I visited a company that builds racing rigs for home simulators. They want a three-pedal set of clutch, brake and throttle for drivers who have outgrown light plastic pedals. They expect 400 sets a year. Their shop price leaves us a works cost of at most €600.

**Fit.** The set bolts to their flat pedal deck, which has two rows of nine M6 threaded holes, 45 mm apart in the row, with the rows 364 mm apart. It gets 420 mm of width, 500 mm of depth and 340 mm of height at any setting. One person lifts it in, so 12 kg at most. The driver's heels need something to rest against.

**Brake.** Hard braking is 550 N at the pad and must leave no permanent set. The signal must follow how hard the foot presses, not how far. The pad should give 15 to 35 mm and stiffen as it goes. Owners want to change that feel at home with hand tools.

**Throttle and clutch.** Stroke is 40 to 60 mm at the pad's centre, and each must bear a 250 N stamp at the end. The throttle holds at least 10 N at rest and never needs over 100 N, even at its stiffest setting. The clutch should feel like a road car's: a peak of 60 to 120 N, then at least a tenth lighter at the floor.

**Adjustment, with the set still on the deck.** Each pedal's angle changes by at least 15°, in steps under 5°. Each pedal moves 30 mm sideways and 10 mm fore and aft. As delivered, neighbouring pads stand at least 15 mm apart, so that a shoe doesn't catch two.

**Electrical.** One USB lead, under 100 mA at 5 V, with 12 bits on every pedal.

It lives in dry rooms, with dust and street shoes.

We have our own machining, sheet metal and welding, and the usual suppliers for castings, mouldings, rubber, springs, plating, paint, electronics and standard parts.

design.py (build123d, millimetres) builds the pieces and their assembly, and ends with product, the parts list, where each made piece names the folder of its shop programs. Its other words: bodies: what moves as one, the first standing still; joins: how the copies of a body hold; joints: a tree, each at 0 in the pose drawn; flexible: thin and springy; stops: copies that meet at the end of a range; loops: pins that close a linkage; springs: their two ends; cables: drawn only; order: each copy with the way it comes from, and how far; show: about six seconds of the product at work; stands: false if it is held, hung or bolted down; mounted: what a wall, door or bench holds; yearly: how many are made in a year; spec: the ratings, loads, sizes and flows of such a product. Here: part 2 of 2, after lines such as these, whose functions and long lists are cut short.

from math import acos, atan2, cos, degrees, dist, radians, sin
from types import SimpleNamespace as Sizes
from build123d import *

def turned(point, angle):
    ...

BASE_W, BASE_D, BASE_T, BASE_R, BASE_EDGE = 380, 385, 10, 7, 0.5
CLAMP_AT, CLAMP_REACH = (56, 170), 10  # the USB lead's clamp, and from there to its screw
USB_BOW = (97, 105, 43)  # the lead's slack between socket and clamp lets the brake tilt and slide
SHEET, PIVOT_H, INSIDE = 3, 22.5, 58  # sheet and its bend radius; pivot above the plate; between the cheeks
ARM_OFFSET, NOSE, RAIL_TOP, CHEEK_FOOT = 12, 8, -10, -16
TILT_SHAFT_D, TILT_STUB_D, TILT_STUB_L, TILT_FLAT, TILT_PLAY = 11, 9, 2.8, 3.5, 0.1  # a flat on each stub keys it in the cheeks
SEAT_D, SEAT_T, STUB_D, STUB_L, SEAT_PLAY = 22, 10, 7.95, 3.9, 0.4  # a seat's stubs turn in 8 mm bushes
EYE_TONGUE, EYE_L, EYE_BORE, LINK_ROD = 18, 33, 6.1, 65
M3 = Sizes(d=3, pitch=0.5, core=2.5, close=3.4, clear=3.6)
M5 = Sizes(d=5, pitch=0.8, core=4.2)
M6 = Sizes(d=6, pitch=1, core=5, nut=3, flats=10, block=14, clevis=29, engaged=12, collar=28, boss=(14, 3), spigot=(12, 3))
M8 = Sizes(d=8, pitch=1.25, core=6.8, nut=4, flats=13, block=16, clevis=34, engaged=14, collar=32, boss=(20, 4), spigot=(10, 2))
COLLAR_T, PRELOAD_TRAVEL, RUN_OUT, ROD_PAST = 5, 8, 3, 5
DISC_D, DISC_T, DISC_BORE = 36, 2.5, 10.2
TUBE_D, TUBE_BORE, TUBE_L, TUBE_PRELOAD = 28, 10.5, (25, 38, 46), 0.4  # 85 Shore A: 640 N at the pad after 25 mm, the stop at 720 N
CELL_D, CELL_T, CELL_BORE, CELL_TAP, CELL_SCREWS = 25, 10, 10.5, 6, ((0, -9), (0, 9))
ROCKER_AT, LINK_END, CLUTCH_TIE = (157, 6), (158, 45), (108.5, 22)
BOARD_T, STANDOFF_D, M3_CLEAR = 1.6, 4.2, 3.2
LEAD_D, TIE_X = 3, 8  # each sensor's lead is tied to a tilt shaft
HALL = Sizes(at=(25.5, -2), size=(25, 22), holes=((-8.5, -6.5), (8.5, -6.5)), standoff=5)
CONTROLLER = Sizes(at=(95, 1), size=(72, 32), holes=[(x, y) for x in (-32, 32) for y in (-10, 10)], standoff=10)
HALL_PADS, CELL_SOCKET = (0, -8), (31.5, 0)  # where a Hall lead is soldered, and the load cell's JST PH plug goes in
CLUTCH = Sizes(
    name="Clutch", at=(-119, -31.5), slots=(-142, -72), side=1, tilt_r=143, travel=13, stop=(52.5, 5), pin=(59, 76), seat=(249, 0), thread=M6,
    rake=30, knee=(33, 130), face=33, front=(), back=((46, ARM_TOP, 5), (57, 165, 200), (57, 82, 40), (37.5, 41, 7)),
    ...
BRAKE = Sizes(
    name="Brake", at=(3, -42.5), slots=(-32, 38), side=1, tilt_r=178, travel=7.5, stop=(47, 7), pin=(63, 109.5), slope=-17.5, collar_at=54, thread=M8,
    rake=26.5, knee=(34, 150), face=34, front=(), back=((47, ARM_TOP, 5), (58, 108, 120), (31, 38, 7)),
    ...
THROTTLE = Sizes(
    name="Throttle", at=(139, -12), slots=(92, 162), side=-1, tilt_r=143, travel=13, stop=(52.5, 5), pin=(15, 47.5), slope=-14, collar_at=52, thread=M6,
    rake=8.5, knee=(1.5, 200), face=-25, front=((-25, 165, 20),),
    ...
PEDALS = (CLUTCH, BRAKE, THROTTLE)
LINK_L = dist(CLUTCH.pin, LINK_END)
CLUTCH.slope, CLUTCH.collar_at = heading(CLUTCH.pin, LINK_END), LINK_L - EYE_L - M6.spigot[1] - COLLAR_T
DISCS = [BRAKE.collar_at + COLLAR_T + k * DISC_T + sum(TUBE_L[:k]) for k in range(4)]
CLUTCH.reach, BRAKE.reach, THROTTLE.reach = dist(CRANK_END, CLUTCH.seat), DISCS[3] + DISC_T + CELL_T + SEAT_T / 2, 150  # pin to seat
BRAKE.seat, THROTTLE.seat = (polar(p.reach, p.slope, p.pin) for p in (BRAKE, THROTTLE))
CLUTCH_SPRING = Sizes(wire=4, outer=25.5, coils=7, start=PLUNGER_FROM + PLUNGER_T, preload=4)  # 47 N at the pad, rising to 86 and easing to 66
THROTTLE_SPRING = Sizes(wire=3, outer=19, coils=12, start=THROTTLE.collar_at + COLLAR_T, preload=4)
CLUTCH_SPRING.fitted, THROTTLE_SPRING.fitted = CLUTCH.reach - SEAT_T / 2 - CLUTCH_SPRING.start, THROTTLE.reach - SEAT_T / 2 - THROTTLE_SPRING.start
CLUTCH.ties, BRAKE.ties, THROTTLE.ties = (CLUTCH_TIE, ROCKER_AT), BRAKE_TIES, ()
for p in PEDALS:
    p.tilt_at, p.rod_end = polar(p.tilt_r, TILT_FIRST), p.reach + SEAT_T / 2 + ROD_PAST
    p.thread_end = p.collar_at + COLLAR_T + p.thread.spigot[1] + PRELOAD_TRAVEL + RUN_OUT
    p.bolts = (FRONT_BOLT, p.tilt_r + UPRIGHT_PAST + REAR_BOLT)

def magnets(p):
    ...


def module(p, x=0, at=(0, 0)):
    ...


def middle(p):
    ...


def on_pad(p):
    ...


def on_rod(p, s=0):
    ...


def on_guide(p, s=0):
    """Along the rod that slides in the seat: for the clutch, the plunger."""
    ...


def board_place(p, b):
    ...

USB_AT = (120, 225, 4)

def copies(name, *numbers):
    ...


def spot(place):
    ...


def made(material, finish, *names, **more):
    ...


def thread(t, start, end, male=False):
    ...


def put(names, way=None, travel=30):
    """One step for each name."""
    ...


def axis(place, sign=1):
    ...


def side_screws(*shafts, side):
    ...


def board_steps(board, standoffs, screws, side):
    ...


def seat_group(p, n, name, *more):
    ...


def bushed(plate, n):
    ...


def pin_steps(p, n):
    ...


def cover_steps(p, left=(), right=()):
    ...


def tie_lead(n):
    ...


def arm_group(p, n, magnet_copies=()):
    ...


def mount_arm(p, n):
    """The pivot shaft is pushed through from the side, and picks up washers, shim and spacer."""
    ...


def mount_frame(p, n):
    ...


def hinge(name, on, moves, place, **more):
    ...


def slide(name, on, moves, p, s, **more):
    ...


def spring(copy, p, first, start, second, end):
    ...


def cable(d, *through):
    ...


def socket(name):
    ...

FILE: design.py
def in_tie(p):
    return spot(module(p, -p.side * TIE_X, p.tilt_at) * Pos(0, -(TILT_SHAFT_D + LEAD_D) / 2, 0))

def pedal_lead(p, name, *through):
    """From a Hall board's pads, through the tie, under the tilt shaft and round behind, to its socket."""
    x, low = p.side * (INSIDE / 2 - 4), -16.5
    return cable(LEAD_D, (spot(board_place(p, HALL) * Pos(*HALL_PADS, BOARD_T)), BELOW), (spot(module(p, x, (45, low))), (0, 1, 0)),
                 (spot(module(p, x, (p.tilt_r - 35, low))), (0, 1, 0)), (in_tie(p), (-p.side, 0, 0)),
                 (spot(module(p, -x, (p.tilt_r + 3, low))), (0, 1, 0)), *through, (socket(name), LEFT))


LEFT, RIGHT, ABOVE, BELOW, FRONT = (-1, 0, 0), (1, 0, 0), (0, 0, 1), (0, 0, -1), (0, -1, 0)
STEEL, ALUMINIUM, TURNING_STEEL = "mild steel S235", "aluminium 6061-T6", "free-cutting steel 11SMnPb30"
BLACK, ANODISED, ZINC = "black paint", "black anodised", "zinc steel"
TRUNNION_PLATES = ("Tail plate-1", "Tail plate-2", "Support plate-1", "Support plate-2", "Throttle left cheek-1", "Throttle right cheek-1")
STACK = ("brake rod", "second disc", "third disc", "brake seat")
BRAKE_STROKE = BRAKE.reach - dist(turned(BRAKE.pin, -BRAKE.travel), BRAKE.seat)
DISC_SLIP = {STACK[k]: -round(BRAKE_STROKE * sum(TUBE_L[:k]) / sum(TUBE_L), 1) for k in (1, 2)}  # the three tubes share the stroke

product = {
    "name": "Three-pedal sim racing set",
    "yearly": 400,
    "pieces": {
        **made(ALUMINIUM, ANODISED, "Baseplate", "Rocker", "Spacer", "Fork spacer", *[f"{p.name} {part}" for p in PEDALS for part in ("arm", "pad")]),
        **made(STEEL, BLACK, "Heel stop", "Bracket", "Brake bracket", "Tail plate", "Support plate",
               *[f"{p.name} {side} cheek" for p in PEDALS for side in ("left", "right")]),
        **made("stainless steel 304", "stainless steel 304", *[f"{p.name} cover" for p in PEDALS]),
        **made(ALUMINIUM, ANODISED, "Collar", threads=[thread(M6, -M6.boss[1], COLLAR_T + M6.spigot[1])]),
        **made(ALUMINIUM, ANODISED, "Brake collar", threads=[thread(M8, -M8.boss[1], COLLAR_T + M8.spigot[1])]),
        **made("alloy steel 42CrMo4", ZINC, "Cross shaft", "Pivot shaft"),  # from quenched and tempered bar
        **made(TURNING_STEEL, ZINC, "Tilt shaft", "Plunger"),
        **made(STEEL, "blackened steel", "Nut bar"),
        **made(TURNING_STEEL, ZINC, "Clevis", threads=[thread(M6, M6.clevis, M6.clevis - M6.engaged - 2)]),
        **made(TURNING_STEEL, ZINC, "Brake clevis", threads=[thread(M8, M8.clevis, M8.clevis - M8.engaged - 2)]),
        **made(TURNING_STEEL, "blackened steel", "Clevis pin", "Link eye", "Short seat", "Brake seat", "Long seat"),
        **made(TURNING_STEEL, "blackened steel", "Brake rod", threads=[thread(M8, M8.clevis - M8.engaged, BRAKE.thread_end - RUN_OUT, True)]),
        **made(TURNING_STEEL, "blackened steel", "Throttle rod", threads=[thread(M6, M6.clevis - M6.engaged, THROTTLE.thread_end - RUN_OUT, True)]),
        **made(ALUMINIUM, "aluminium", "Disc"),
        **made(ALUMINIUM, ANODISED, "Thrust disc", folder="disc"),
        **made("TPU", "#0b6b55 plastic", "Short elastomer", "Middle elastomer", "Long elastomer"),  # cast polyurethane tube, 85 Shore A
        **made("TPU", "black plastic", "Stop sleeve"),  # cast polyurethane tube, 90 Shore A
        **made("spring steel", "#26381a paint", "Clutch spring"),
        **made("spring steel", "#24457c paint", "Throttle spring"),
        **made("FR4", "green plastic", "Hall board", "Controller board"),  # drawn bare; the controller reads the Hall sensors through a 14-bit converter
        **{name: {"bought": size, "finish": ZINC} for name, size in {
            "Side screw": "ISO4762 M5x12", "Cell screw": "ISO4762 M3x14", "Cover screw": "ISO4762 M3x5", "Pad screw": "ISO10642 M5x16",
            "Clamp screw": "ISO7380 M4x12", "Clamp washer": "ISO7089 M4", "Washer": "ISO7089 M10", "Lock nut": "ISO4035 M6",
            "Brake lock nut": "ISO4035 M8", "Link washer": "ISO7089 M5", "Link nut": "ISO7040 M5", "Board screw": "ISO7380 M3x6",
            "Short standoff": "STANDOFF M3x5", "Long standoff": "STANDOFF M3x10", "Clip": "DIN6799 5"}.items()},
        "Magnet": {"bought": "MAGNET 5x3", "finish": "nickel"},
        "Bolt": {"bought": "hex flange bolt M6 x 12, class 8.8, black zinc, DIN 6921", "material": "steel, class 8.8", "finish": "blackened steel", "grams": 7.5,
                 "threads": [thread(M6, -2, -12, True)]},
        "Shim": {"bought": "shim ring 10 x 16 x 0.5, steel, DIN 988", "material": "steel strip, cold rolled", "finish": "steel", "grams": 0.48},
        "Cable clamp": {"bought": "nylon P-clip 4 mm, 10 wide, M4, black", "material": "pa6", "finish": "black plastic", "grams": 0.55, "flexible": True},
        "Cable tie": {"bought": "cable tie 2.5 x 100, nylon, 80 N", "material": "pa66", "finish": "black plastic", "grams": 0.3, "flexible": True},
        "Heel screw": {"bought": "ISO10642 M4x12", "finish": "blackened steel"},
        "Clutch rod": {"bought": f"ROD M6x{LINK_ROD}", "finish": "blackened steel"},

        "Guide bush": {"bought": "wrapped composite bush 10 x 12 x 10", "material": "mild steel strip with sintered bronze and PTFE lining", "finish": "tin-plated steel", "grams": 2.59},
        "Trunnion bush": {"bought": "flanged plain bush 8 x 10 x 4, flange 15, plastic", "material": "filled pa6 with solid lubricant", "finish": "dark grey plastic", "grams": 0.3},
        "Bush": {"bought": "flanged plain bush 10 x 12 x 10, flange 18, plastic", "material": "filled pa6 with solid lubricant", "finish": "light grey plastic", "grams": 0.71},

        "Link screw": {"bought": "shoulder screw 6 x 20, M5, ISO 7379, 12.9", "material": "alloy steel 12.9", "finish": "zinc flake steel", "grams": 8.2,
                       "threads": [thread(M5, -2.4, -9.5, True)]},  # silver zinc flake to ISO 10683, which puts no hydrogen into the steel
        "Load cell": {"bought": "through-hole load cell 200 kg, 350 ohm, 2 mV/V, 25 x 10, two M3 in its base", "material": "stainless steel", "finish": "blackened steel", "grams": 30,
                      "threads": [{**thread(M3, 0, 0), "from": [*at, CELL_T], "to": [*at, CELL_T - CELL_TAP]} for at in CELL_SCREWS]},
        "USB plug": {"bought": "USB-A plug, moulded on a 4 mm lead", "material": "pvc", "finish": "black plastic", "grams": 7},
    },
    "bodies": {
        "frame": ["Baseplate-1"],
        **{f"{p.name.lower()} arm": [f"{p.name} arm-1", f"{p.name} pad-1", f"Clevis pin-{n}", f"Clip-{n}", *copies("Pad screw", 2 * n - 1, 2 * n),
                                     *copies("Bush", 2 * n - 1, 2 * n), *(copies("Magnet", n, n + 1) if magnets(p) else [])] for n, p in enumerate(PEDALS, 1)},
        "clutch link": ["Clevis-1", "Clutch rod-1", "Collar-1", "Link eye-1", "Lock nut-1", "Lock nut-2"],
        "rocker": ["Rocker-1", "Bush-7", "Bush-8", "Clevis pin-4", "Clip-4", "Link screw-1", "Link washer-1", "Link nut-1"],
        "clutch seat": ["Short seat-1", "Guide bush-1"],
        "clutch rod": ["Plunger-1", "Clutch spring-1"],
        "brake seat": ["Brake seat-1", "Guide bush-2", "Load cell-1", "Cell screw-1", "Cell screw-2", "Thrust disc-1"],  # the stack presses the disc on the cell
        "brake rod": ["Brake rod-1", "Brake clevis-1", "Brake collar-1", "Brake lock nut-1", "Brake lock nut-2", "Disc-1", "Short elastomer-1"],
        "second disc": ["Disc-2", "Middle elastomer-1"],
        "third disc": ["Disc-3", "Long elastomer-1"],
        "throttle seat": ["Long seat-1", "Guide bush-3"],
        "throttle rod": ["Throttle rod-1", "Throttle spring-1", "Clevis-2", "Collar-2", "Lock nut-3", "Lock nut-4"],
    },
    # Pad screws, cell screws and each cross shaft's screw in the board's cheek go in with medium threadlocker, so that the shaft can be held by it;
    # pivot and tilt screws stay dry. Threadlocker is not listed as a join, and neither is the grease on the clevis pins
    "joins": [
        *[[f"Bush-{n}", f"{p.name} arm-1", "press"] for k, p in enumerate(PEDALS) for n in (2 * k + 1, 2 * k + 2)],
        *[[name, "Rocker-1", "press"] for name in copies("Bush", 7, 8)],
        *[[f"Guide bush-{n}", f"{name} seat-1", "press"] for n, name in enumerate(("Short", "Brake", "Long"), 1)],
        *[[f"Trunnion bush-{n}", plate, "press"] for n, plate in enumerate(TRUNNION_PLATES, 1)],
        *[[f"Magnet-{n}", "Clutch arm-1" if n < 3 else "Throttle arm-1", "glue"] for n in range(1, 5)],
        *[[f"Short standoff-{n}", "Clutch right cheek-1" if n < 3 else "Throttle left cheek-1", "press"] for n in range(1, 5)],
        *[[f"Long standoff-{n}", "Brake right cheek-1", "press"] for n in range(1, 5)],
        *[[f"Cable tie-{n}", f"Tilt shaft-{n}", "tie"] for n in range(1, 4)],
    ],
    "joints": [
        *[hinge(p.name.lower(), "frame", f"{p.name.lower()} arm", module(p, middle(p)), range=[0, p.travel]) for p in PEDALS],
        hinge("link", "clutch arm", "clutch link", on_rod(CLUTCH)),
        hinge("rocker", "frame", "rocker", module(CLUTCH, ARM_OFFSET, ROCKER_AT)),
        *[hinge(f"{p.name.lower()} pin", "rocker" if p is CLUTCH else f"{p.name.lower()} arm", f"{p.name.lower()} rod", on_guide(p)) for p in PEDALS],
        *[slide(f"{p.name.lower()} stroke", f"{p.name.lower()} rod", f"{p.name.lower()} seat", p, p.reach) for p in PEDALS],
        *[slide(STACK[k], "brake rod", STACK[k], BRAKE, DISCS[k], range=[DISC_SLIP[STACK[k]], 0], after={"brake": BRAKE.travel}) for k in (1, 2)],
    ],
    "loops": [{"between": ["clutch link", "rocker"], "at": spot(on_rod(CLUTCH, LINK_L)), "axis": [1, 0, 0]},
              *[{"between": [f"{p.name.lower()} seat", "frame"], "at": spot(on_guide(p, p.reach)), "axis": [1, 0, 0]} for p in PEDALS]],
    "stops": [{"joint": p.name.lower(), "at": at, "between": [f"{p.name} arm-1", f"Stop sleeve-{n}"]} for n, p in enumerate(PEDALS, 1) for at in (0, p.travel)],
    "springs": [
        spring("Clutch spring-1", CLUTCH, "clutch rod", CLUTCH_SPRING.start, "clutch seat", CLUTCH.reach - SEAT_T / 2),
        spring("Throttle spring-1", THROTTLE, "throttle rod", THROTTLE_SPRING.start, "throttle seat", THROTTLE.reach - SEAT_T / 2),
        *[spring(f"{name} elastomer-1", BRAKE, STACK[k], DISCS[k] + DISC_T, STACK[k + 1], DISCS[k + 1]) for k, name in enumerate(("Short", "Middle", "Long"))],
    ],
    # Collars are backed off until the arms are pinned
    "order": [
        *[bushed(plate, n) for n, plate in enumerate(TRUNNION_PLATES, 1)],
        # Brake
        seat_group(BRAKE, 2, "Brake seat-1", *put(["Load cell-1"], axis(on_rod(BRAKE), -1)), *put(copies("Cell screw", 1, 2), axis(on_rod(BRAKE)))), arm_group(BRAKE, 2),
        {"group": "brake rod", "steps": [
            *put(["Brake rod-1"]), *put(["Brake collar-1", "Brake lock nut-2", "Brake lock nut-1", "Brake clevis-1"], axis(on_rod(BRAKE), -1), 60),
            *put(["Disc-1", "Short elastomer-1", "Disc-2", "Middle elastomer-1", "Disc-3", "Long elastomer-1", "Thrust disc-1"], axis(on_rod(BRAKE)), 150)]},
        {"group": "Brake", "steps": [
            *put(["Brake right cheek-1"]), *board_steps("Controller board-1", copies("Long standoff", 1, 2, 3, 4), (5, 6, 7, 8), 1),
            *put(["Tilt shaft-2", *copies("Cross shaft", 2, 6, 7)], LEFT), *side_screws(5, 9, 10, side=1),
            *put(["Stop sleeve-2", "@Support plate-2", "Fork spacer-2", "Fork spacer-3", "@seat 2", "@Support plate-1"], LEFT, 70), tie_lead(2),
            *put(["Shim-6", "Shim-7", "Spacer-6", "Spacer-7", "Brake left cheek-1"], LEFT, 60), *side_screws(5, 9, 10, side=-1),
            *cover_steps(BRAKE, (1, 2), (3, 4)), *put(["@brake rod"], axis(on_rod(BRAKE), -1)), *mount_arm(BRAKE, 2)]},
        # Clutch
        seat_group(CLUTCH, 1, "Short seat-1"), arm_group(CLUTCH, 1, (1, 2)),
        {"group": "rocker", "steps": [
            *put(["Rocker-1"]), *put(["Bush-7"], LEFT), *put(["Bush-8"], RIGHT), *put(["Plunger-1"], axis(on_guide(CLUTCH))), *pin_steps(CLUTCH, 4),
            *put(["Clutch spring-1", "@seat 1"], axis(on_guide(CLUTCH)), 80)]},
        {"group": "link", "steps": [
            *put(["Clutch rod-1"]), *put(["Collar-1", "Link eye-1"], axis(on_rod(CLUTCH))), *put(["Lock nut-2", "Lock nut-1", "Clevis-1"], axis(on_rod(CLUTCH), -1), 50)]},
        {"group": "Clutch", "steps": [
            *put(["Clutch right cheek-1"]), *board_steps("Hall board-1", copies("Short standoff", 1, 2), (1, 2), 1),
            *put(["Tilt shaft-1", *copies("Cross shaft", 1, 4, 5)], LEFT), tie_lead(1), *side_screws(4, 8, side=1),
            *put(["Stop sleeve-1", "@Tail plate-2", "Washer-8", "Fork spacer-1", "@rocker", "Washer-7", "@Tail plate-1",
                  "Shim-4", "Shim-5", "Spacer-4", "Spacer-5", "Clutch left cheek-1"], LEFT, 70), *side_screws(4, 8, side=-1),
            *cover_steps(CLUTCH), *side_screws(7, side=-1), *side_screws(7, side=1), *put(["@link"], axis(on_rod(CLUTCH), -1)),
            *put(["Link screw-1"], LEFT, 32), *put(["Link washer-1", "Link nut-1"], RIGHT, 10), *mount_arm(CLUTCH, 1)]},
        # Throttle
        seat_group(THROTTLE, 3, "Long seat-1"), arm_group(THROTTLE, 3, (3, 4)),
        {"group": "throttle rod", "steps": [
            *put(["Throttle rod-1"]), *put(["Collar-2", "Lock nut-4", "Lock nut-3", "Clevis-2"], axis(on_rod(THROTTLE), -1), 50),
            *put(["Throttle spring-1"], axis(on_rod(THROTTLE)), 110)]},
        {"group": "Throttle", "steps": [
            *put(["@Throttle left cheek-1"]), *board_steps("Hall board-2", copies("Short standoff", 3, 4), (3, 4), -1),
            *put(["Tilt shaft-3", "Cross shaft-3"], RIGHT), tie_lead(3), *side_screws(6, side=-1),
            *put(["Stop sleeve-3", "@seat 3", "@Throttle right cheek-1"], RIGHT, 70), *side_screws(6, side=1), *cover_steps(THROTTLE, (5, 6), (7, 8)),
            *put(["@throttle rod"], axis(on_rod(THROTTLE), -1), 60), *mount_arm(THROTTLE, 3)]},
        # The brackets are bolted down from above, and the pedals lowered into them; a spanner reaches the bolts from the front and from behind
        *put(["Baseplate-1"]), *put(["Bracket-1", "Brake bracket-1", "Bracket-2"], ABOVE), *put(copies("Nut bar", *range(1, 7)), BELOW),
        *put([*copies("Bolt", *range(1, 13)), "Cable clamp-1", "Clamp washer-1", "Clamp screw-1"], ABOVE),
        *mount_frame(BRAKE, 2), *mount_frame(CLUTCH, 1), *mount_frame(THROTTLE, 3),
        *put(["Heel stop-1", *copies("Heel screw", 1, 2, 3), "USB plug-1"], ABOVE),
    ],
    "show": [
        {"move": {"throttle": THROTTLE.travel}, "seconds": 1},
        {"move": {"throttle": 0, "brake": BRAKE.travel, **DISC_SLIP}, "seconds": 1.2},
        {"move": {"clutch": CLUTCH.travel}, "seconds": 1},
        {"move": {"clutch": 0, "brake": 0, **dict.fromkeys(DISC_SLIP, 0)}, "seconds": 1.2},
        {"move": {"throttle": THROTTLE.travel}, "seconds": 0.8},
        {"move": {"throttle": 0}, "seconds": 0.8},
    ],
    # Each lead is several cores, and the plugs at the controller's sockets are not drawn
    "cables": [
        pedal_lead(CLUTCH, "clutch", ((-144, 150, 22), (0, 1, 0)), ((-146, 182, 18), (-0.1, 1, -0.3)), ((-150, 211, 4), (0.1, 1, -0.35)),
                   ((-135, 220, 2), (1, -0.1, 0)), ((20, 206, 2), (1, 0, 0)), ((76, 200, 13), (0.2, -1, 0.1)), ((80, 84, 16), (0, -1, 0.1))),
        pedal_lead(THROTTLE, "throttle", ((164, 170, 14), (0, 1, 0)), ((132, 188, 12), (-1, 0, 0)), ((88, 155, 22), (0, -1, 0.1)), ((72, 80, 30), (-0.2, -1, 0))),
        cable(4, (socket("usb"), RIGHT), (USB_BOW, (0, 1, 0)), ((*CLAMP_AT, BASE_T + 3.2), (0, 1, 0)), ((64, 207, 17), (0.5, 1, 0)), (USB_AT, RIGHT)),
        {"d": LEAD_D, "finish": "black rubber", "through": [
            ["brake seat", spot(on_rod(BRAKE, DISCS[3] + DISC_T + CELL_T / 2) * Pos(0, CELL_D / 2, 0)), [0, -0.3, -1]],
            ["frame", spot(module(BRAKE, ARM_OFFSET, (214, 32))), [0, -1, -0.1]], ["frame", spot(module(BRAKE, -16, (180, 12))), [-0.5, -1, -0.8]],
            ["frame", in_tie(BRAKE), list(RIGHT)], ["frame", spot(module(BRAKE, 20, (152, -2))), [0.4, -1, 0.1]],
            ["frame", spot(board_place(BRAKE, CONTROLLER) * Pos(CONTROLLER.size[0] / 2, CELL_SOCKET[1], BOARD_T + 2.5)), list(FRONT)]]},
    ],
    "stands": False,
    "mounted": ["Baseplate-1"],
    "spec": {
        "size": [BASE_W, 426, 302], "grams": 10500, "volts": 5, "watts": 0.2,
        "loads": [{"on": f"{p.name} pad-1", "newtons": newtons, "way": axis(on_pad(p), -1), "at": spot(on_pad(p))} for p, newtons in zip(PEDALS, (300, 640, 300))],
    },
}
